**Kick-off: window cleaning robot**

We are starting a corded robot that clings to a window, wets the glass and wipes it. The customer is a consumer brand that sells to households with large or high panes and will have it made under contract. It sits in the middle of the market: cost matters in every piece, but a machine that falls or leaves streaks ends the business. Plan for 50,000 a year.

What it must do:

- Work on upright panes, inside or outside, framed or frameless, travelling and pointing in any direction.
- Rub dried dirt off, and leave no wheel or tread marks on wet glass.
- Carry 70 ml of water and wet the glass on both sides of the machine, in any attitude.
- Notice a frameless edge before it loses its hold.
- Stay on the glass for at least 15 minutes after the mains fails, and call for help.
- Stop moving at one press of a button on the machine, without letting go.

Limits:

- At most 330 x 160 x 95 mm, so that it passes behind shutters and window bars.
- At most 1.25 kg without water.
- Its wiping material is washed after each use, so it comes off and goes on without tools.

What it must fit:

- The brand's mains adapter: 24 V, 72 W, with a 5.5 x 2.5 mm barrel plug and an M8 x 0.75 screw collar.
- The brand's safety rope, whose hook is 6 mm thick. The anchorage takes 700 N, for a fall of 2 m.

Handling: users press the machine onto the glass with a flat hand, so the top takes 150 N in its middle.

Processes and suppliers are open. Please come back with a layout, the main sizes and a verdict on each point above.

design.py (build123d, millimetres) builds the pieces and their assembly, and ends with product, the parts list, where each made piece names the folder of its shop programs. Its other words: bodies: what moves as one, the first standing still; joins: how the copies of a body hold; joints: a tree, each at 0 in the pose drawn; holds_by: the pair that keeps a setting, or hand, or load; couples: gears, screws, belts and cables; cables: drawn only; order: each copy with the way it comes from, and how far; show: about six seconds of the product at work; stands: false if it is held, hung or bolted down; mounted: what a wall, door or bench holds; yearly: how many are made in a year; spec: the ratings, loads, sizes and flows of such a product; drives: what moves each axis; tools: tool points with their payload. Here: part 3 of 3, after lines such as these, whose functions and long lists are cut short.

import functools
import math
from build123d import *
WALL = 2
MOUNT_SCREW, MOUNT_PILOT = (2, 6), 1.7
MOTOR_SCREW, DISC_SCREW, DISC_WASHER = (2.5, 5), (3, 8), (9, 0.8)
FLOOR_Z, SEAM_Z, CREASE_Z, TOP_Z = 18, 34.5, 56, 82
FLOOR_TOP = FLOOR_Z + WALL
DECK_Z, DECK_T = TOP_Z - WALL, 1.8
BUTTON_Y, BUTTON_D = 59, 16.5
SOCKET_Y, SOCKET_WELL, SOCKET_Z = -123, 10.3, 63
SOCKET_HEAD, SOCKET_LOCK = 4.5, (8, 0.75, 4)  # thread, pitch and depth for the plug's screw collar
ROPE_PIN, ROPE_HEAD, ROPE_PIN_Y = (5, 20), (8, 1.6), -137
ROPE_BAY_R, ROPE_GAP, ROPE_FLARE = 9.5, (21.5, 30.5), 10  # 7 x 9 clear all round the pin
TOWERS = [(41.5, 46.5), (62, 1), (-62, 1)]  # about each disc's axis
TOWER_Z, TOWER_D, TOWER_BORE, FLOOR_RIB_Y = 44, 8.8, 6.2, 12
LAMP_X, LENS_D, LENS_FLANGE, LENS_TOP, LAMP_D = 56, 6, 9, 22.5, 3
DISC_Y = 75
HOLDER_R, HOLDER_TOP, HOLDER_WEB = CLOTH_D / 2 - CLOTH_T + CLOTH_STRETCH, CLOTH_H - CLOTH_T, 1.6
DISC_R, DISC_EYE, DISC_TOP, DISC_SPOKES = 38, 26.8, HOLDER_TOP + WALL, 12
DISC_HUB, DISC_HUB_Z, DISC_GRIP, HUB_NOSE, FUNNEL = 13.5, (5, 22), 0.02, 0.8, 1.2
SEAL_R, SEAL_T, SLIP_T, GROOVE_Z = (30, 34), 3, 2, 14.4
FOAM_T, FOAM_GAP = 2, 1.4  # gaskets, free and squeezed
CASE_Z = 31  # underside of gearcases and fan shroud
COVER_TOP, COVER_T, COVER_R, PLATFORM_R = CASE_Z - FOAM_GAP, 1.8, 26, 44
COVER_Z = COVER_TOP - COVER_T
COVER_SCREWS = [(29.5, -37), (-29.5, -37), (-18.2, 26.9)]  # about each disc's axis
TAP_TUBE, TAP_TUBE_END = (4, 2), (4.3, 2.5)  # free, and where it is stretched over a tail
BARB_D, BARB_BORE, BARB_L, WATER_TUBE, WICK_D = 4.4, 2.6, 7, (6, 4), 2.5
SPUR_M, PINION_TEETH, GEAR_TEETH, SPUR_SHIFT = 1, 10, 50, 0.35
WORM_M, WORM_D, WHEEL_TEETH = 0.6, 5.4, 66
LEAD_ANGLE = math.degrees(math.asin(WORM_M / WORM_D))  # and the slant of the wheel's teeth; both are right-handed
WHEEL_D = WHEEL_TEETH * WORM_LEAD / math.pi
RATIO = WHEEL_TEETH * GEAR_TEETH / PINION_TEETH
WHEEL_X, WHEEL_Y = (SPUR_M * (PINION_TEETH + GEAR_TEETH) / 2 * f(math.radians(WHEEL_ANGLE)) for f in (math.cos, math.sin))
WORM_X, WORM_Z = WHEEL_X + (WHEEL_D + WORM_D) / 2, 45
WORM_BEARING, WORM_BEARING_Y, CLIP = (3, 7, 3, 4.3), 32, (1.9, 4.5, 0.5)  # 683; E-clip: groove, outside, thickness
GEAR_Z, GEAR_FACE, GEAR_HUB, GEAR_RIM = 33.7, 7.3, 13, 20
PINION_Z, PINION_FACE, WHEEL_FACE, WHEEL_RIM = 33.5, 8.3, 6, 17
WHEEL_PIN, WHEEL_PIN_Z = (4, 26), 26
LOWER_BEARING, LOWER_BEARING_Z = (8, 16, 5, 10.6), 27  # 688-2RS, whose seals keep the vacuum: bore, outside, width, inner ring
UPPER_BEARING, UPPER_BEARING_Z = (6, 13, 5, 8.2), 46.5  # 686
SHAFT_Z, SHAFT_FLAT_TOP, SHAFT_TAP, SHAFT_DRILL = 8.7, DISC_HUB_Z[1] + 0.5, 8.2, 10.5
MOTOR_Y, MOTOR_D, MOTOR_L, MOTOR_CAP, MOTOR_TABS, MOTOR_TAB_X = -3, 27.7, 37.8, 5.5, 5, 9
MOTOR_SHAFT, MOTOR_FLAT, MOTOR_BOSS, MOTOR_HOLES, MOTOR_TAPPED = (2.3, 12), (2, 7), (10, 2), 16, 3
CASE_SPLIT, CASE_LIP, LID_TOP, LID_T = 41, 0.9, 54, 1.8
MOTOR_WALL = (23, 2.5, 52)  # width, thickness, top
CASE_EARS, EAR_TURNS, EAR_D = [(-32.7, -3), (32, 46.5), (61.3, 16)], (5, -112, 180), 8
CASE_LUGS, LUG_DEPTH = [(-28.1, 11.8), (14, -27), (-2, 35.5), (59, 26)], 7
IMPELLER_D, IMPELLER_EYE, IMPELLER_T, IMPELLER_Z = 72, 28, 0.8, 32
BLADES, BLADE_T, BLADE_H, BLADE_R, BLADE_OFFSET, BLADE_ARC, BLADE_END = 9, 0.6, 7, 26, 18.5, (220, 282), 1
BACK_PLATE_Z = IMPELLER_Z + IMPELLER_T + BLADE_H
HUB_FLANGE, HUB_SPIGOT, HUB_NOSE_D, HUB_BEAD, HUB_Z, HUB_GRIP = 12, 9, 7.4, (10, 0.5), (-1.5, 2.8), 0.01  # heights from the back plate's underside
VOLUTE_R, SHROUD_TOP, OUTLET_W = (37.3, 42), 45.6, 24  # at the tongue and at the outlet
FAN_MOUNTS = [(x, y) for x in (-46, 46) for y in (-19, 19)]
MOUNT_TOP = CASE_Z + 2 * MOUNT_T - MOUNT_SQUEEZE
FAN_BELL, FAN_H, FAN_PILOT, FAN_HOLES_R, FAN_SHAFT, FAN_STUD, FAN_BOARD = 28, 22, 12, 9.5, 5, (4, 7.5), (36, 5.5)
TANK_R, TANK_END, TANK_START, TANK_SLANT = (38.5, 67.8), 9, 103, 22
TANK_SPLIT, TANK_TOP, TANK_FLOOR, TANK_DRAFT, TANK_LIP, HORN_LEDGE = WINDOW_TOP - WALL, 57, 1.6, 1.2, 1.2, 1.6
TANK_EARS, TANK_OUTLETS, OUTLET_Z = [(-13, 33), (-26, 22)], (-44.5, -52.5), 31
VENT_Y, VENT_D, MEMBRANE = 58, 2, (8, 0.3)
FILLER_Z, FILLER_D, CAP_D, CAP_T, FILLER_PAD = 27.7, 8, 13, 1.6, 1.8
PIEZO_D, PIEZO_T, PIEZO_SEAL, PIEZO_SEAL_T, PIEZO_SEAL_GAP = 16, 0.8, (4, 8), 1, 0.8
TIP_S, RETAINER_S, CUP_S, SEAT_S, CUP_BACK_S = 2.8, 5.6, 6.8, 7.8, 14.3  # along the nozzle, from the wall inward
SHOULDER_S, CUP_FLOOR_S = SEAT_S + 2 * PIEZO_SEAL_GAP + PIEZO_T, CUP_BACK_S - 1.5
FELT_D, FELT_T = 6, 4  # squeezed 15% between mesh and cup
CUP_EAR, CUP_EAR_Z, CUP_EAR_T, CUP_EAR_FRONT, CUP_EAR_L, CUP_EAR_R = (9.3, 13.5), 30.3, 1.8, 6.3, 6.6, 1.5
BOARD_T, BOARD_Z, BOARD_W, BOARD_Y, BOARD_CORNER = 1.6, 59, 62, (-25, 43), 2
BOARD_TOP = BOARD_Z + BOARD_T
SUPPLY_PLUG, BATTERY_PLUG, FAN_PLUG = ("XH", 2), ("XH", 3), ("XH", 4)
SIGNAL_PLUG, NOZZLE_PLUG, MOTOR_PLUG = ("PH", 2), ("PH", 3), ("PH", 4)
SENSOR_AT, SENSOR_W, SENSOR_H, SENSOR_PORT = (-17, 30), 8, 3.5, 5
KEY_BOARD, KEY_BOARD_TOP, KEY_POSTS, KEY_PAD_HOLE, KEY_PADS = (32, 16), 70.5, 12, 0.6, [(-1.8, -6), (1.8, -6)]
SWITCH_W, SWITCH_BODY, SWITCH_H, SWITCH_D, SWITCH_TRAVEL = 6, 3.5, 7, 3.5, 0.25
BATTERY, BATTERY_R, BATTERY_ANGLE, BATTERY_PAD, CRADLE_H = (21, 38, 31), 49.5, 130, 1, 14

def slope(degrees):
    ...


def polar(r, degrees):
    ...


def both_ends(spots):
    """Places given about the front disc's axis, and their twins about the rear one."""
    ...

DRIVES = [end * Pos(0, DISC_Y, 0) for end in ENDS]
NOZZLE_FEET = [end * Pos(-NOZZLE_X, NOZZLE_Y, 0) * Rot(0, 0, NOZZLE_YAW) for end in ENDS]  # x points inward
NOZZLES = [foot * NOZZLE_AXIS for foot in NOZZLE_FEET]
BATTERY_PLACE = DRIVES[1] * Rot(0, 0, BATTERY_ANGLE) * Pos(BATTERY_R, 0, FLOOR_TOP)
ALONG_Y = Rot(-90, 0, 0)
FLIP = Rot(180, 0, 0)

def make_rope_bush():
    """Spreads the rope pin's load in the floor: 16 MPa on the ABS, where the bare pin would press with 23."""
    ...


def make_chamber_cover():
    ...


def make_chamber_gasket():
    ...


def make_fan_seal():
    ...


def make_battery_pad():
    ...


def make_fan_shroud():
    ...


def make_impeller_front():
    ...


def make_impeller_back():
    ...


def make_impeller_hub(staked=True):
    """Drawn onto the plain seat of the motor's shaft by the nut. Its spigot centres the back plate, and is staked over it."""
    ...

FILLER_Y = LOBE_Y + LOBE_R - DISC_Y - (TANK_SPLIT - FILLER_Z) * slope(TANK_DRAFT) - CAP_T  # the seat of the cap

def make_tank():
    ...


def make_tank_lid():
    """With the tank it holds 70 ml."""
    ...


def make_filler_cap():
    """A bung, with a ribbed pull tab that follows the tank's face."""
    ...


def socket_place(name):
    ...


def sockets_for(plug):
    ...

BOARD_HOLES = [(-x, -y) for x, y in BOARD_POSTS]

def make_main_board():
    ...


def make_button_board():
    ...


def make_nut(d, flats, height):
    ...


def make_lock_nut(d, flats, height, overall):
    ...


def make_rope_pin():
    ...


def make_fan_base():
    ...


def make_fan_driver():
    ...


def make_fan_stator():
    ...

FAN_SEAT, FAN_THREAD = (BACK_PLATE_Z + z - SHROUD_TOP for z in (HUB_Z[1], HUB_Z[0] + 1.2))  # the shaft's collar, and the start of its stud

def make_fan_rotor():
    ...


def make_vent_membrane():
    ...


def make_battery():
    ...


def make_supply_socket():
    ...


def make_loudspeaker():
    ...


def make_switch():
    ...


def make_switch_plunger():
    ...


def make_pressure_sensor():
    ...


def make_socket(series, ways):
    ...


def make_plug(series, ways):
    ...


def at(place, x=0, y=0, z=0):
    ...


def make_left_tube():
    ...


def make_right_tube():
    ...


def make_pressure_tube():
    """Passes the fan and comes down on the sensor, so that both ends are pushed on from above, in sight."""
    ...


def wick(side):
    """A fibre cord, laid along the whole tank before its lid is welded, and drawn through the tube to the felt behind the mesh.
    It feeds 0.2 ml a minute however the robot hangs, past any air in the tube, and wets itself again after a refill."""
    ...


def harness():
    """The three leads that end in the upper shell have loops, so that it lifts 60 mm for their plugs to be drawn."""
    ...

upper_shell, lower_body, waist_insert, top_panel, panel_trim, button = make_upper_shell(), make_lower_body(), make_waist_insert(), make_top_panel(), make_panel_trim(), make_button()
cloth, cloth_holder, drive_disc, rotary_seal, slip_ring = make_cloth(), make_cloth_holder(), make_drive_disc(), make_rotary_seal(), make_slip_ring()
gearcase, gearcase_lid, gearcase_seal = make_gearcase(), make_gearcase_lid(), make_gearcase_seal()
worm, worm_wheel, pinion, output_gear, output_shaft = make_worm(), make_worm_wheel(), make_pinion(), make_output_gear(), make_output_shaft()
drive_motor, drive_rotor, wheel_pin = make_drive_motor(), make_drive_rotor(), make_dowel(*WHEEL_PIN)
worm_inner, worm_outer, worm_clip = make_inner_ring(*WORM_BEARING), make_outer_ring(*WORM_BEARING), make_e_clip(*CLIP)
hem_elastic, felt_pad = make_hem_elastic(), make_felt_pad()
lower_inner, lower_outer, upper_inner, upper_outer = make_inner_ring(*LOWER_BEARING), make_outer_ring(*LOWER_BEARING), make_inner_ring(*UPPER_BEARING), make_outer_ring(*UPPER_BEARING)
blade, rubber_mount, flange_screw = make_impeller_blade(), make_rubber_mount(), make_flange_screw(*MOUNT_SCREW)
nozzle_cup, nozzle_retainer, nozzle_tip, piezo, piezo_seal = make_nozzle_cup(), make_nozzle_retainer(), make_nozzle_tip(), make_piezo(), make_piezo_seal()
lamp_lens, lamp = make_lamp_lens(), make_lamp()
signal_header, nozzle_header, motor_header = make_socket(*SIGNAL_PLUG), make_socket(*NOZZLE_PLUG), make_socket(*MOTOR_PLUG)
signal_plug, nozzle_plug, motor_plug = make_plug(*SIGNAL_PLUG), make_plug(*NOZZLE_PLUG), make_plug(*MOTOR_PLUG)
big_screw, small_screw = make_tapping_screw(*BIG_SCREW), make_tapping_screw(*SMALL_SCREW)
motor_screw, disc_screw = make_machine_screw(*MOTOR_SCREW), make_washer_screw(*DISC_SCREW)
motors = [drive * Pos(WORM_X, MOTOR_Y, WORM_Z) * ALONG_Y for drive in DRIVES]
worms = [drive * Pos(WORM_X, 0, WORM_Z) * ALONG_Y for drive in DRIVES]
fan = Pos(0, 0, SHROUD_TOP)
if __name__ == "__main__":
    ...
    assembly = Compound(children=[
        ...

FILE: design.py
        Pos(0, 0, DECK_Z) * panel_trim,  # Panel trim-1
        Pos(0, 0, DECK_Z) * top_panel,  # Top panel-1
        Pos(0, BUTTON_Y, DECK_Z) * button,  # Button-1
        *[Pos(x, y, TOWER_Z - WALL) * FLIP * big_screw for x, y in both_ends(TOWERS)],  # Shell screw
        Pos(0, ROPE_PIN_Y, FLOOR_Z) * make_rope_pin(),  # Rope pin-1
        Pos(0, ROPE_PIN_Y, FLOOR_Z) * make_rope_bush(),  # Rope bush-1
        *[Pos(x, 0, FLOOR_TOP) * lamp_lens for x in (-LAMP_X, LAMP_X)],  # Lamp lens
        *[Pos(x, 0, LENS_TOP + 1) * Rot(0, 0, 90) * FLIP * lamp for x in (-LAMP_X, LAMP_X)],  # Lamp
        Pos(0, 0, 0) * make_chamber_cover(),  # Chamber cover-1
        Pos(0, 0, COVER_Z - FOAM_T) * make_chamber_gasket(),  # Chamber gasket-1
        *[Pos(x, y, COVER_TOP) * big_screw for x, y in both_ends(COVER_SCREWS)],  # Cover screw
        *[drive * cloth for drive in DRIVES],  # Cloth
        *[drive * hem_elastic for drive in DRIVES],  # Hem elastic
        *[drive * cloth_holder for drive in DRIVES],  # Cloth holder
        *[drive * drive_disc for drive in DRIVES],  # Drive disc
        *[drive * Pos(0, 0, SHAFT_Z) * FLIP * disc_screw for drive in DRIVES],  # Disc screw
        *[drive * Pos(0, 0, DISC_TOP) * slip_ring for drive in DRIVES],  # Slip ring
        *[drive * Pos(0, 0, DISC_TOP + SLIP_T) * rotary_seal for drive in DRIVES],  # Rotary seal
        *[drive * gearcase for drive in DRIVES],  # Gearcase
        *[drive * gearcase_lid for drive in DRIVES],  # Gearcase lid
        *[drive * Pos(0, 0, CASE_Z - FOAM_T) * gearcase_seal for drive in DRIVES],  # Gearcase seal
        *[drive * Pos(x, y, CASE_SPLIT + WALL) * small_screw for drive in DRIVES for x, y in CASE_LUGS],  # Lid screw
        *[Pos(x, y, CASE_SPLIT) * big_screw for x, y in both_ends(CASE_EARS)],  # Drive screw
        *[motor * drive_motor for motor in motors],  # Drive motor
        *[motor * drive_rotor for motor in motors],  # Drive rotor
        *[motor * Pos(x, 0, MOTOR_WALL[1]) * motor_screw for motor in motors for x in (-MOTOR_HOLES / 2, MOTOR_HOLES / 2)],  # Motor screw
        *[place * worm for place in worms],  # Worm
        *[place * Pos(0, 0, WORM_BEARING_Y) * worm_inner for place in worms],  # Worm bearing inner ring
        *[place * Pos(0, 0, WORM_BEARING_Y) * worm_outer for place in worms],  # Worm bearing outer ring
        *[place * Pos(0, 0, WORM_BEARING_Y + WORM_BEARING[2]) * worm_clip for place in worms],  # Worm clip
        *[drive * Pos(WHEEL_X, WHEEL_Y, PINION_Z + PINION_FACE) * worm_wheel for drive in DRIVES],  # Worm wheel
        *[drive * Pos(WHEEL_X, WHEEL_Y, PINION_Z) * pinion for drive in DRIVES],  # Pinion
        *[drive * Pos(WHEEL_X, WHEEL_Y, WHEEL_PIN_Z) * wheel_pin for drive in DRIVES],  # Wheel pin
        *[drive * Pos(0, 0, GEAR_Z) * output_gear for drive in DRIVES],  # Output gear
        *[drive * Pos(0, 0, SHAFT_Z) * output_shaft for drive in DRIVES],  # Output shaft
        *[drive * Pos(0, 0, LOWER_BEARING_Z) * lower_inner for drive in DRIVES],  # Lower bearing inner ring
        *[drive * Pos(0, 0, LOWER_BEARING_Z) * lower_outer for drive in DRIVES],  # Lower bearing outer ring
        *[drive * Pos(0, 0, UPPER_BEARING_Z) * upper_inner for drive in DRIVES],  # Upper bearing inner ring
        *[drive * Pos(0, 0, UPPER_BEARING_Z) * upper_outer for drive in DRIVES],  # Upper bearing outer ring
        Pos(0, 0, 0) * make_fan_shroud(),  # Fan shroud-1
        Pos(0, 0, COVER_TOP) * make_fan_seal(),  # Fan seal-1
        fan * make_fan_base(),  # Fan motor base-1
        fan * make_fan_driver(),  # Fan motor driver-1
        fan * make_fan_stator(),  # Fan motor stator-1
        fan * make_fan_rotor(),  # Fan motor rotor-1
        *[fan * Pos(*polar(FAN_HOLES_R, 90 + 120 * k), -WALL) * FLIP * motor_screw for k in range(3)],  # Fan motor screw
        Pos(0, 0, IMPELLER_Z) * make_impeller_front(),  # Impeller front-1
        Pos(0, 0, BACK_PLATE_Z) * make_impeller_back(),  # Impeller back-1
        *[Rot(0, 0, k * 360 / BLADES) * Pos(BLADE_OFFSET, 0, IMPELLER_Z + IMPELLER_T) * blade for k in range(BLADES)],  # Impeller blade
        Pos(0, 0, BACK_PLATE_Z) * make_impeller_hub(),  # Impeller hub-1
        Pos(0, 0, BACK_PLATE_Z + HUB_Z[0]) * FLIP * make_lock_nut(FAN_STUD[0], 7, 3.2, 5),  # Impeller nut-1
        *[Pos(x, y, CASE_Z) * rubber_mount for x, y in FAN_MOUNTS],  # Rubber mount
        *[Pos(x, y, MOUNT_TOP) * flange_screw for x, y in FAN_MOUNTS],  # Mount screw
        DRIVES[0] * make_tank(),  # Tank-1
        DRIVES[0] * make_tank_lid(),  # Tank lid-1
        DRIVES[0] * Pos(0, VENT_Y, TANK_TOP) * make_vent_membrane(),  # Vent membrane-1
        DRIVES[0] * Pos(0, FILLER_Y, FILLER_Z) * ALONG_Y * make_filler_cap(),  # Filler cap-1

        *[DRIVES[0] * Pos(x, y, TANK_SPLIT) * big_screw for x, y in TANK_EARS],  # Tank screw
        *[nozzle * nozzle_cup for nozzle in NOZZLES],  # Nozzle cup
        *[nozzle * nozzle_retainer for nozzle in NOZZLES],  # Nozzle retainer
        *[nozzle * nozzle_tip for nozzle in NOZZLES],  # Nozzle tip
        *[nozzle * Pos(0, 0, SEAT_S + PIEZO_SEAL_GAP) * piezo for nozzle in NOZZLES],  # Piezo atomiser
        *[nozzle * Pos(0, 0, s) * piezo_seal for nozzle in NOZZLES for s in (SHOULDER_S - PIEZO_SEAL_T, SEAT_S)],  # Piezo seal
        *[nozzle * Pos(0, 0, CUP_FLOOR_S - FELT_T) * felt_pad for nozzle in NOZZLES],  # Felt pad
        *[foot * Pos(CUP_EAR[0], y, CUP_EAR_Z + CUP_EAR_T) * small_screw for foot in NOZZLE_FEET for y in (-CUP_EAR[1], CUP_EAR[1])],  # Nozzle screw
        Pos(0, 0, 0) * make_left_tube(),  # Left water tube-1
        Pos(0, 0, 0) * make_right_tube(),  # Right water tube-1
        BATTERY_PLACE * make_battery_pad(),  # Battery pad-1
        BATTERY_PLACE * Pos(0, 0, BATTERY_PAD) * make_battery(),  # Battery-1
        Pos(0, -DISC_Y, BOARD_Z) * make_main_board(),  # Main board-1
        *[Pos(x, y - DISC_Y, BOARD_TOP) * small_screw for x, y in BOARD_HOLES],  # Board screw
        Pos(SENSOR_AT[0], SENSOR_AT[1] - DISC_Y, BOARD_TOP) * make_pressure_sensor(),  # Pressure sensor-1
        Pos(0, 0, 0) * make_pressure_tube(),  # Pressure tube-1
        socket_place("supply") * make_socket(*SUPPLY_PLUG),  # Header-1
        socket_place("supply") * make_plug(*SUPPLY_PLUG),  # Plug-1
        socket_place("battery") * make_socket(*BATTERY_PLUG),  # Battery header-1
        socket_place("battery") * make_plug(*BATTERY_PLUG),  # Battery plug-1
        socket_place("fan") * make_socket(*FAN_PLUG),  # Fan header-1
        socket_place("fan") * make_plug(*FAN_PLUG),  # Fan plug-1
        *[socket_place(name) * signal_header for name in sockets_for(SIGNAL_PLUG)],  # Signal header
        *[socket_place(name) * signal_plug for name in sockets_for(SIGNAL_PLUG)],  # Signal plug
        *[socket_place(name) * nozzle_header for name in sockets_for(NOZZLE_PLUG)],  # Nozzle header
        *[socket_place(name) * nozzle_plug for name in sockets_for(NOZZLE_PLUG)],  # Nozzle plug
        *[socket_place(name) * motor_header for name in sockets_for(MOTOR_PLUG)],  # Motor header
        *[socket_place(name) * motor_plug for name in sockets_for(MOTOR_PLUG)],  # Motor plug
        Pos(0, BUTTON_Y, KEY_BOARD_TOP - BOARD_T) * make_button_board(),  # Button board-1
        Pos(0, BUTTON_Y, KEY_BOARD_TOP) * make_switch(),  # Switch-1
        Pos(0, BUTTON_Y, KEY_BOARD_TOP) * make_switch_plunger(),  # Switch plunger-1
        *[Pos(x, BUTTON_Y, KEY_BOARD_TOP - BOARD_T) * FLIP * small_screw for x in (-KEY_POSTS, KEY_POSTS)],  # Button board screw
        Pos(0, 0, DECK_Z - DECK_T) * Rot(0, 0, 180) * make_loudspeaker(),  # Loudspeaker-1
        Pos(0, SOCKET_Y, SOCKET_Z) * make_supply_socket(),  # Supply socket-1
        Pos(0, SOCKET_Y, SOCKET_Z - WALL) * FLIP * make_nut(8, 13, 4),  # Socket nut-1
    ])


def made(name, material, finish, **more):
    return {name: {"folder": name.lower().replace(" ", "_"), "material": material, "finish": finish, **more}}


def bought(name, sold_as, material, finish, grams, **more):
    return {name: {"bought": sold_as, "material": material, "finish": finish, "grams": grams, **more}}


def standard(sold_as, *names):
    return {name: {"bought": sold_as} for name in names}


def copies(name, count, first=1):
    return [f"{name}-{k}" for k in range(first, first + count)]


def thread(male, d, pitch, start, end):
    return {"male": male, "d": d, "pitch": pitch, "from": [round(v, 3) for v in start], "to": [round(v, 3) for v in end]}


def put(what, way=None, travel=30):
    return {"put": [what] if isinstance(what, str) else what, **({"from": [round(v, 5) for v in way], "travel": travel} if way else {})}


def hinge(name, x, y, z, axis):
    return {"name": name, "type": "hinge", "on": "body", "moves": name, "at": [round(v, 4) for v in (x, y, z)], "axis": list(axis)}


UP, DOWN = (0, 0, 1), (0, 0, -1)
SIDES = [(1, "front", 1), (2, "rear", -1)]  # copy, name, sign of y


def drive_steps(n, s):
    rings = lambda name: [f"{name} bearing outer ring-{n}", f"{name} bearing inner ring-{n}"]
    return {"group": f"drive {n}", "steps": [
        put(f"Gearcase-{n}"), put(rings("Lower"), UP), put(f"Output shaft-{n}", UP, 45), put(f"Output gear-{n}", UP),
        put(rings("Upper"), UP, 15),  # pressed on by its inner ring; the lid then slides over it
        {"group": f"worm {n}", "steps": [put(f"Worm-{n}"), put(rings("Worm"), (0, s, 0), 10), put(f"Worm clip-{n}", (-s, 0, 0), 10)]},
        put(f"@worm {n}", UP), put([f"Drive motor-{n}", f"Drive rotor-{n}"], (0, -s, 0), 40), put(copies("Motor screw", 2, 2 * n - 1), (0, s, 0), 50),
        {"group": f"wheel {n}", "steps": [put(f"Worm wheel-{n}"), put(f"Pinion-{n}", DOWN, 10)]},
        put(f"Wheel pin-{n}", UP), {**put(f"@wheel {n}", UP), "lead": round(math.pi * WHEEL_D / slope(LEAD_ANGLE)), "at": [round(v, 3) for v in at(DRIVES[n - 1], WHEEL_X, WHEEL_Y)]},
        put(f"Gearcase lid-{n}", UP), put(copies("Lid screw", 4, 4 * n - 3), UP), put(f"Gearcase seal-{n}", DOWN)]}


def nozzle_steps(n):
    out = at(NOZZLES[n - 1], z=-1) - at(NOZZLES[n - 1])
    return {"group": f"nozzle {n}", "steps": [put(f"Nozzle cup-{n}"), *[put(name, out, 20) for name in (f"Piezo seal-{2 * n - 1}", f"Felt pad-{n}", f"Piezo atomiser-{n}", f"Piezo seal-{2 * n}", f"Nozzle tip-{n}", f"Nozzle retainer-{n}")]]}


def threaded(name):
    return {"put": [name], "in_place": "threaded"}


def fitted(steps):
    return [copy for step in steps for copy in (fitted(step["steps"]) if "steps" in step else step["put"]) if not copy.startswith("@")]


DRIVE_MOTOR = "small brushed DC motor 385, 24 V 8 W, 10000 rpm, 9 mN m at 0.48 A, stall 50 mN m at 2.4 A, 2.3 mm shaft with a flat"
FAN_MOTOR = "brushless fan motor 12 to 24 V 36 W, 1600 rpm/V, governed to 20000 rpm, 20 mN m, two ball bearings, with varnished sensorless driver that draws 1.5 A at most"
SWITCH = "tactile switch 6 x 6 x 7, surface mount, 3.5 N"
# Greased, at a friction of 0.08, the worm passes 0.56, the spur pair 0.95 and the bearings 0.98.
GEARING_EFFICIENCY, MOTOR_RATED, MOTOR_LIMITED, MOTOR_RPM = 0.52, 0.009, 0.013, 8200  # N m, the last at the bridge's limit of 0.66 A
FAN_RATED, FAN_PEAK, FAN_RPM = 0.013, 0.02, 20000  # N m: 27 W at the shaft from the driver's 36; the motor's most, as it runs up
SWING = 28
SHELL_GREY, BODY_GREY = "#4b4d52 paint", "#26292e plastic"
CONNECTORS = {SUPPLY_PLUG: ("Header", "Plug"), BATTERY_PLUG: ("Battery header", "Battery plug"), FAN_PLUG: ("Fan header", "Fan plug"),
              SIGNAL_PLUG: ("Signal header", "Signal plug"), NOZZLE_PLUG: ("Nozzle header", "Nozzle plug"), MOTOR_PLUG: ("Motor header", "Motor plug")}
HEADERS, PLUGS = ([copy for plug, names in CONNECTORS.items() for copy in copies(names[half], len(sockets_for(plug)))] for half in (0, 1))

ORDER = [
    put("Lower body-1"), put(copies("Lamp lens", 2), UP), put(copies("Lamp", 2), UP), put("Rope bush-1", DOWN, 10), put("Rope pin-1", UP),
    put(copies("Rotary seal", 2), DOWN, 10),
    {"group": "cover", "steps": [put("Chamber cover-1"), put("Chamber gasket-1", DOWN, 10), put("Fan seal-1", UP, 10)]},
    put("@cover", UP), put(copies("Cover screw", 6), UP),
    *[drive_steps(n, s) for n, end, s in SIDES], put("@drive 1", UP, 50), put("@drive 2", UP, 50), put(copies("Drive screw", 6), UP),
    {"group": "fan unit", "steps": [
        put("Fan shroud-1"), put(copies("Rubber mount", 4), UP, 20), put(["Fan motor base-1", "Fan motor driver-1", "Fan motor stator-1", "Fan motor rotor-1"], UP, 45), put(copies("Fan motor screw", 3), DOWN),
        {"group": "impeller", "steps": [put("Impeller back-1"), put("Impeller hub-1", UP, 10), put(copies("Impeller blade", BLADES), DOWN, 10), put("Impeller front-1", DOWN, 10)]},
        put("@impeller", DOWN), put("Impeller nut-1", DOWN)]},
    put("@fan unit", UP, 40), put(copies("Mount screw", 4), UP, 45),
    nozzle_steps(1), nozzle_steps(2), put("@nozzle 1", UP, 55), put("@nozzle 2", UP, 55), put(copies("Nozzle screw", 4), UP, 45),
    {"group": "tank", "steps": [put("Tank-1"), put("Tank lid-1", UP, 10), put("Vent membrane-1", UP, 10)]}, put("@tank", UP, 50), put(copies("Tank screw", 2), UP, 45),
    threaded("Left water tube-1"), threaded("Right water tube-1"),  # laid in from above, and pushed onto a tail at each end
    put("Battery pad-1", UP, 50), put("Battery-1", UP, 50),
    {"group": "board", "steps": [put("Main board-1"), put(HEADERS, UP, 10), put("Pressure sensor-1", UP, 10)]},
    put("@board", UP), put(copies("Board screw", 4), UP), put("Pressure tube-1", UP, 50), put(PLUGS, UP, 15),
    {"group": "top", "steps": [
        put("Upper shell-1"), *[{"put": [f"Waist insert-{n}"], "path": [[-8 * s, 0, 0], [0, 0, -45]]} for n, end, s in SIDES],
        put("Supply socket-1", UP), put("Socket nut-1", DOWN), put("Loudspeaker-1", DOWN, 50), put("Panel trim-1", UP, 10), put("Top panel-1", UP, 10), put("Button-1", DOWN, 50),
        {"group": "key", "steps": [put("Button board-1"), put(["Switch-1", "Switch plunger-1"], UP, 10)]}, put("@key", DOWN, 50), put(copies("Button board screw", 2), DOWN, 50)]},
    put("@top", UP, 50), put(copies("Shell screw", 6), DOWN, 40), put("Filler cap-1", (0, 1, 0), 15),
    put(copies("Slip ring", 2), DOWN, 10), put(copies("Drive disc", 2), DOWN), put(copies("Disc screw", 2), DOWN),  # with the robot on its back
    *[step for n in (1, 2) for step in ({"group": f"pad {n}", "steps": [put(f"Cloth holder-{n}"), *[{"put": [f"{name}-{n}"], "in_place": "opened"} for name in ("Cloth", "Hem elastic")]]}, put(f"@pad {n}", DOWN))],  # the hem is stretched over the holder
]

MECHANISM = {
    **{f"{end} disc": [f"{name}-{n}" for name in ("Cloth", "Hem elastic", "Cloth holder", "Drive disc", "Disc screw", "Output shaft", "Output gear", "Lower bearing inner ring", "Upper bearing inner ring")] for n, end, s in SIDES[::-1]},
    **{f"{end} wheel": [f"Worm wheel-{n}", f"Pinion-{n}"] for n, end, s in SIDES},
    **{f"{end} rotor": [f"Drive rotor-{n}", f"Worm-{n}", f"Worm bearing inner ring-{n}", f"Worm clip-{n}"] for n, end, s in SIDES},
    "fan": ["Fan motor rotor-1", "Impeller back-1", "Impeller front-1", "Impeller hub-1", "Impeller nut-1", *copies("Impeller blade", BLADES)],
    "button": ["Button-1", "Switch plunger-1"],
}

product = {
    "name": "Twin-disc window cleaning robot with two spray nozzles",
    "yearly": 50000,
    "pieces": {
        **made("Lower body", "ABS", BODY_GREY), **made("Upper shell", "ABS", SHELL_GREY), **made("Waist insert", "ABS", SHELL_GREY),
        **made("Panel trim", "ABS", "chrome"), **made("Top panel", "PC", "#111113 plastic"), **made("Button", "ABS", "#17171a plastic"),
        **made("Rope bush", "stainless steel 303", "stainless steel"), **made("Lamp lens", "PC", "clear"), **made("Chamber cover", "ABS", "#3a3d42 plastic"), **made("Chamber gasket", "foam", "black foam"),
        **made("Cloth", "fabric", "#a8a8b3 fabric"),  # microfibre, cut round and gathered onto its elastic over a form
        **made("Cloth holder", "ABS", "#cfd1d4 plastic"), **made("Drive disc", "acetal (POM)", "black plastic"),
        **made("Slip ring", "PTFE", "white plastic"), **made("Rotary seal", "foam", "black foam"),
        **made("Gearcase", "PA6-GF30", "#202124 plastic"), **made("Gearcase lid", "PA6-GF30", "#202124 plastic"), **made("Gearcase seal", "foam", "black foam"),
        **made("Worm", "brass C360", "brass"), **made("Worm wheel", "acetal (POM)", "white plastic"), **made("Pinion", "sintered bronze", "bronze"), **made("Output gear", "PA6", "#e6dfc8 plastic"),
        **made("Output shaft", "stainless steel 303", "stainless steel", threads=[thread(False, DISC_SCREW[0], 0.5, (0, 0, 0), (0, 0, SHAFT_TAP))]),
        **made("Fan shroud", "ABS", "#3a3d42 plastic"), **made("Fan seal", "foam", "black foam"), **made("Impeller hub", "aluminium 6061-T4", "aluminium", set=True),
        **made("Impeller front", "aluminium 5052-H32", "aluminium"), **made("Impeller back", "aluminium 5052-H32", "aluminium"), **made("Impeller blade", "aluminium 5052-H32", "aluminium", set=True),
        **made("Tank", "ABS", "#3c434d plastic"), **made("Tank lid", "ABS", "#3c434d plastic"), **made("Filler cap", "silicone", "#303236 rubber"),
        **made("Nozzle cup", "ABS", "black plastic"), **made("Nozzle retainer", "ABS", "black plastic"), **made("Nozzle tip", "ABS", "chrome"), **made("Piezo seal", "silicone", "white rubber"),
        **made("Felt pad", "felt", "white felt"), **made("Battery pad", "foam", "black foam"), **made("Main board", "FR4", "green"), **made("Button board", "FR4", "green"),
        **standard("TAPPING 2.9x9.5", "Shell screw", "Cover screw", "Drive screw", "Tank screw"),
        **standard("TAPPING 2.2x6.5", "Lid screw", "Nozzle screw", "Board screw", "Button board screw"),
        **standard("ISO7045 M2.5x5", "Motor screw", "Fan motor screw"),
        **bought("Disc screw", "cross-recessed pan screw M3 x 8 with captive 9 mm washer", "stainless steel 304", "stainless steel", 1.1, threads=[thread(True, DISC_SCREW[0], 0.5, (0, 0, 0), (0, 0, DISC_WASHER[1] - DISC_SCREW[1]))]),
        **standard("ISO10511 M4", "Impeller nut"), **standard("ISO4035 M8x1", "Socket nut"),
        **standard("DIN6799 1.9", "Worm clip"), **standard("ISO2338 4x26", "Wheel pin"), **standard("LED 3", "Lamp"),
        **standard("BEARING 688", "Lower bearing inner ring", "Lower bearing outer ring"), **standard("BEARING 686", "Upper bearing inner ring", "Upper bearing outer ring"),
        **bought("Mount screw", "cross-recessed tapping screw 2 x 6 with 6 mm washer head", "steel", "zinc steel", 0.33, threads=[thread(True, MOUNT_SCREW[0], -0.9, (0, 0, 0), (0, 0, -MOUNT_SCREW[1]))]),
        **standard("BEARING 683", "Worm bearing inner ring", "Worm bearing outer ring"),
        **bought("Rope pin", "clevis pin ISO2341 A 5 x 20, cold-drawn, yields at 500 MPa or more", "stainless steel 304", "stainless steel", 3.7),  # the rope, like the adapter and the 2.4 GHz remote, is an accessory that the user ties on
        **bought("Hem elastic", "round elastic cord 2.5 mm, sewn into a ring", "rubber", "grey fabric", 1.5),
        **bought("Drive motor", DRIVE_MOTOR, "steel", "zinc steel", 75, threads=[thread(False, MOTOR_SCREW[0], 0.45, (x, 0, 0), (x, 0, -MOTOR_TAPPED)) for x in (-MOTOR_HOLES / 2, MOTOR_HOLES / 2)]),
        **bought("Drive rotor", DRIVE_MOTOR, "steel", "steel", 0.5),
        **bought("Fan motor base", FAN_MOTOR, "aluminium", "aluminium", 12, threads=[thread(False, MOTOR_SCREW[0], 0.45, (*polar(FAN_HOLES_R, 90 + 120 * k), 0), (*polar(FAN_HOLES_R, 90 + 120 * k), 3.8)) for k in range(3)]),
        **bought("Fan motor driver", FAN_MOTOR, "FR4", "green", 4), **bought("Fan motor stator", FAN_MOTOR, "copper on silicon steel", "copper", 22),
        **bought("Fan motor rotor", FAN_MOTOR, "steel", "zinc steel", 28, threads=[thread(True, FAN_STUD[0], 0.7, (0, 0, FAN_THREAD), (0, 0, FAN_THREAD - FAN_STUD[1]))]),
        **bought("Rubber mount", "rubber grommet for a 6 mm hole, 6 x 4, 1.5 mm panel", "rubber", "black rubber", 0.23, flexible=True),
        **bought("Vent membrane", "self-adhesive vent, 8 mm, porous film on a PET backing, lets air pass and holds water", "PET", "white plastic", 0.02),
        **bought("Piezo atomiser", "ultrasonic mesh atomiser 16 mm, 110 kHz, 1.5 W, 15 micron mist", "stainless steel 316", "stainless steel", 0.8),
        **bought("Left water tube", "silicone tube 4 x 6", "silicone", "#dfe6ea rubber", 2.5, tube=WATER_TUBE[0]), **bought("Right water tube", "silicone tube 4 x 6", "silicone", "#dfe6ea rubber", 3.7, tube=WATER_TUBE[0]),
        **bought("Pressure tube", "silicone tube 2 x 4", "silicone", "#dfe6ea rubber", 1.5, tube=TAP_TUBE[0]),
        **bought("Battery", "lithium polymer pack, four high-rate (5 C) pouch cells 503035, 14.8 V 500 mAh, with protection board, balancer and thermistor, sealed in its sleeve", "cells in shrink sleeve", "blue plastic", 48),
        **bought("Pressure sensor", "MEMS gauge pressure sensor XGZP6859D, -10 to 0 kPa, 3.3 V, I2C, SOP-6 with port", "PPS", "black plastic", 0.5),
        **bought("Header", "JST XH header B2B-XH-A, 2 ways, 3 A", "PA6", "white plastic", 0.25), **bought("Plug", "JST XH plug XHP-2 with crimp contacts, 3 A", "PA6", "#ece8da plastic", 0.25),
        **bought("Battery header", "JST XH header B3B-XH-A, 3 ways, 3 A", "PA6", "white plastic", 0.35), **bought("Battery plug", "JST XH plug XHP-3 with crimp contacts, 3 A", "PA6", "#ece8da plastic", 0.35),
        **bought("Fan header", "JST XH header B4B-XH-A, 4 ways, 3 A", "PA6", "white plastic", 0.45), **bought("Fan plug", "JST XH plug XHP-4 with crimp contacts, 3 A", "PA6", "#ece8da plastic", 0.45),
        **bought("Signal header", "JST PH header B2B-PH-K-S, 2 ways, 2 A", "PA6", "white plastic", 0.12), **bought("Signal plug", "JST PH plug PHR-2 with crimp contacts, 2 A", "PA6", "#ece8da plastic", 0.12),
        **bought("Nozzle header", "JST PH header B3B-PH-K-S, 3 ways, 2 A, 100 V", "PA6", "white plastic", 0.17), **bought("Nozzle plug", "JST PH plug PHR-3 with crimp contacts, 2 A, 100 V", "PA6", "#ece8da plastic", 0.15),
        **bought("Motor header", "JST PH header B4B-PH-K-S, 4 ways, 2 A", "PA6", "white plastic", 0.22), **bought("Motor plug", "JST PH plug PHR-4 with crimp contacts, 2 A", "PA6", "#ece8da plastic", 0.18),
        **bought("Switch", SWITCH, "PA6", "black plastic", 0.25), **bought("Switch plunger", SWITCH, "acetal (POM)", "grey plastic", 0.03),
        **bought("Loudspeaker", "mylar speaker, 20 mm round, 8 ohm, 0.5 W", "zinc steel", "black", 2.5),
        **bought("Supply socket", "screw-locking DC barrel socket, panel 5.5 x 2.5, M8, 24 V 5 A", "PBT and plated brass", "#1b1b1d plastic", 2.5,
                 threads=[thread(True, 8, 1, (0, 0, 0), (0, 0, -8)), thread(False, *SOCKET_LOCK[:2], (0, 0, SOCKET_HEAD), (0, 0, SOCKET_HEAD - SOCKET_LOCK[2]))]),
    },
    "bodies": {**MECHANISM, "body": [copy for copy in fitted(ORDER) if not any(copy in group for group in MECHANISM.values())]},
    "joins": [
        *[[f"{a}-{n}", f"{b}-{n}", how] for n in (1, 2) for a, b, how in (
            ("Lower bearing outer ring", "Gearcase", "press"), ("Worm bearing inner ring", "Worm", "press"), ("Wheel pin", "Gearcase", "press"), ("Worm wheel", "Pinion", "press"),
            ("Lower bearing inner ring", "Output shaft", "press"), ("Upper bearing inner ring", "Output shaft", "press"), ("Output gear", "Output shaft", "press"), ("Drive disc", "Output shaft", "press"),
            ("Cloth holder", "Drive disc", "snap"), ("Gearcase seal", "Gearcase", "glue"), ("Hem elastic", "Cloth", "sew"), ("Nozzle retainer", "Nozzle cup", "weld"), ("Lamp", "Lamp lens", "glue"))],
        *[[f"{a}-{n}", b, how] for n in (1, 2) for a, b, how in (("Waist insert", "Upper shell-1", "weld"), ("Rotary seal", "Lower body-1", "glue"), ("Lamp lens", "Lower body-1", "glue"))],
        *[[blade, plate, "stake"] for blade in copies("Impeller blade", BLADES) for plate in ("Impeller back-1", "Impeller front-1")],
        ["Impeller hub-1", "Impeller back-1", "stake"], ["Impeller hub-1", "Fan motor rotor-1", "press"],
        *[[header, "Main board-1", "solder"] for header in HEADERS],
        *[[plug, header, "press"] for plug, header in zip(PLUGS, HEADERS)],  # held by their contacts and a friction lock, and drawn by hand
        *[[tube, barb, "press"] for tube, ends in (("Left water tube-1", ("Tank-1", "Nozzle cup-1")), ("Right water tube-1", ("Tank-1", "Nozzle cup-2")), ("Pressure tube-1", ("Chamber cover-1", "Pressure sensor-1"))) for barb in ends],  # stretched over their tails
        ["Button-1", "Switch plunger-1", "press"],
        ["Rope bush-1", "Lower body-1", "press"],
        ["Filler cap-1", "Tank-1", "press"],  # a bung with a bead, pulled out for filling
        ["Battery pad-1", "Lower body-1", "glue"], ["Battery-1", "Battery pad-1", "glue"],  # double-sided foam tape, which peels for a new pack
        ["Top panel-1", "Upper shell-1", "glue"], ["Loudspeaker-1", "Upper shell-1", "glue"], ["Switch-1", "Button board-1", "solder"], ["Pressure sensor-1", "Main board-1", "solder"],
        ["Chamber gasket-1", "Chamber cover-1", "glue"], ["Fan seal-1", "Chamber cover-1", "glue"], ["Tank lid-1", "Tank-1", "weld"], ["Vent membrane-1", "Tank lid-1", "glue"],
    ],
    "joints": [
        {**hinge("rear disc", 0, -DISC_Y, LOWER_BEARING_Z, DOWN), "on": "rear disc", "moves": "body"},
        hinge("front disc", 0, DISC_Y, LOWER_BEARING_Z, UP),
        *[hinge(f"{end} wheel", s * WHEEL_X, s * (DISC_Y + WHEEL_Y), WORM_Z, UP) for n, end, s in SIDES],
        *[hinge(f"{end} rotor", s * WORM_X, s * (DISC_Y + MOTOR_Y), WORM_Z, (0, s, 0)) for n, end, s in SIDES],
        hinge("fan", 0, 0, SHROUD_TOP, DOWN),  # this way round, the drag tightens the impeller's nut
        {"name": "button", "type": "slide", "on": "body", "moves": "button", "at": [0, BUTTON_Y, TOP_Z], "axis": list(DOWN), "range": [0, SWITCH_TRAVEL], "holds_by": ["Switch-1", "Switch plunger-1"]},
    ],
    "couples": [
        *[{"follows": f"{end} wheel", "drive": f"{end} disc", "ratio": -GEAR_TEETH / PINION_TEETH, "between": [f"Pinion-{n}", f"Output gear-{n}"]} for n, end, s in SIDES],
        *[{"follows": f"{end} rotor", "drive": f"{end} wheel", "ratio": -WHEEL_TEETH, "between": [f"Worm-{n}", f"Worm wheel-{n}"]} for n, end, s in SIDES],
    ],
    "drives": [
        *[{"joint": f"{end} disc", "by": [f"Drive motor-{n}", f"Drive rotor-{n}"], "rated": round(MOTOR_RATED * RATIO * GEARING_EFFICIENCY, 1), "peak": round(MOTOR_LIMITED * RATIO * GEARING_EFFICIENCY, 1), "speed": round(6 * MOTOR_RPM / RATIO)} for n, end, s in SIDES],
        {"joint": "fan", "by": ["Fan motor stator-1", "Fan motor rotor-1"], "rated": FAN_RATED, "peak": FAN_PEAK, "speed": 6 * FAN_RPM},
    ],
    "stands": False, "mounted": copies("Cloth", 2),  # at work it hangs on an upright pane, by suction through its cloths; put down, it stands on both
    "tools": [{"on": "Tank-1", "at": [0, DISC_Y + sum(TANK_R) / 2, TANK_SPLIT], "payload_kg": 0.07}],
    # Rails. 24 V, 3 A from the mains adapter: supply socket, "supply" lead, 3.15 A fuse on the main board. At their limits the fan draws 1.5 A, the discs 2 x 0.66,
    # one atomiser 0.08 and the logic 0.04: 2.94 A. The charger (16.8 V, 0.25 A, full in 2.5 hours) works only while the robot is at rest.
    # Fan rail, 24 V or the pack's 14.8 V through two diodes, 1.5 A. At 20000 rpm the impeller's tips run at 75 m/s: 5400 Pa without loss, 3000 Pa in the chamber; the controller holds 2800.
    # With the mains lost the pack ("battery" lead, with thermistor and 3 A fuse) feeds only fan and logic: 16000 rpm, 1900 Pa, 20 W for 21 minutes.
    # A gauge on the main board tracks the pack's charge; under 6 Wh the controller refuses to start.
    # Its transistor is closed by the button or the mains and latched by the 3.3 V rail, so it stays closed, and the fan runs, through a reset of the controller.
    # 3.3 V, 0.5 A from a step-down converter on the fan rail: controller and radio, inertial sensor, pressure sensor, amplifier, lamps.
    # Disc motors: one DRV8870 each, with a shunt, 0.66 A limit, "front motor" and "rear motor" leads. No brakes or encoders: at rest the weight hangs on both axles; the gyroscope counts the swing.
    # Fan: its own driver, by the four-core "fan" lead (plus, minus, speed command, tachometer). Atomisers: a transistor and a choke each, which ring the disc up to 85 V, "nozzle" leads.
    # Button: controller input by the "button" lead; a press puts both bridges to sleep while the fan holds on. Lamps and loudspeaker have a lead each.
    # Plugs: JST XH of 2, 3 and 4 ways for supply, battery and fan; JST PH of 2 ways for the 3.3 V leads, 3 for the atomisers and 4 for the disc motors.
    # Against damp the plugs are filled with contact grease, and the main board is varnished but for its headers and the pressure sensor.
    "cables": [*harness(), wick(0), wick(1)],
    "order": ORDER,
    "show": [
        {"move": {"button": SWITCH_TRAVEL}, "seconds": 0.3}, {"move": {"button": 0}, "seconds": 0.3},
        {"move": {"fan": 1440}, "seconds": 0.8},
        *[{"move": {"rear disc": swing, "front disc": scrub, "fan": 1440 * k}, "seconds": 1.2} for k, (swing, scrub) in enumerate(((SWING, 200), (-SWING, -40), (SWING, 200), (0, 0)), 2)],
    ],
    "spec": {
        "size": [145, 295, 82], "grams": 1060, "volts": 24, "watts": 72, "mates": [["Supply socket-1", "M8x0.75"]],
        "loads": [{"on": "Rope pin-1", "newtons": 700, "way": [0, -1, 0], "at": [0, ROPE_PIN_Y, sum(ROPE_GAP) / 2]},  # a fall of 2 m into the rope, taken by the body's own mass and not by the discs
                  {"on": "Top panel-1", "newtons": 150, "way": list(DOWN), "at": [0, 0, TOP_Z]}, {"joint": "front disc", "newton_metres": 2.2}],
        "flows": [
            *[{"of": "water", "bar": 0.02, "in": [0, DISC_Y + sum(TANK_R) / 2, OUTLET_Z], "out": [round(v, 2) for v in at(nozzle, z=CUP_S)], "bore": 1} for nozzle in NOZZLES],
            # the air is drawn, so its bar is suction and not pressure
            *[{"of": "air", "bar": 0.028, "in": [DISC_HUB, s * DISC_Y, HOLDER_TOP - WALL], "out": [VOLUTE_R[1], 0, BACK_PLATE_Z - BLADE_H / 2], "bore": 4} for n, end, s in SIDES]],
    },
}
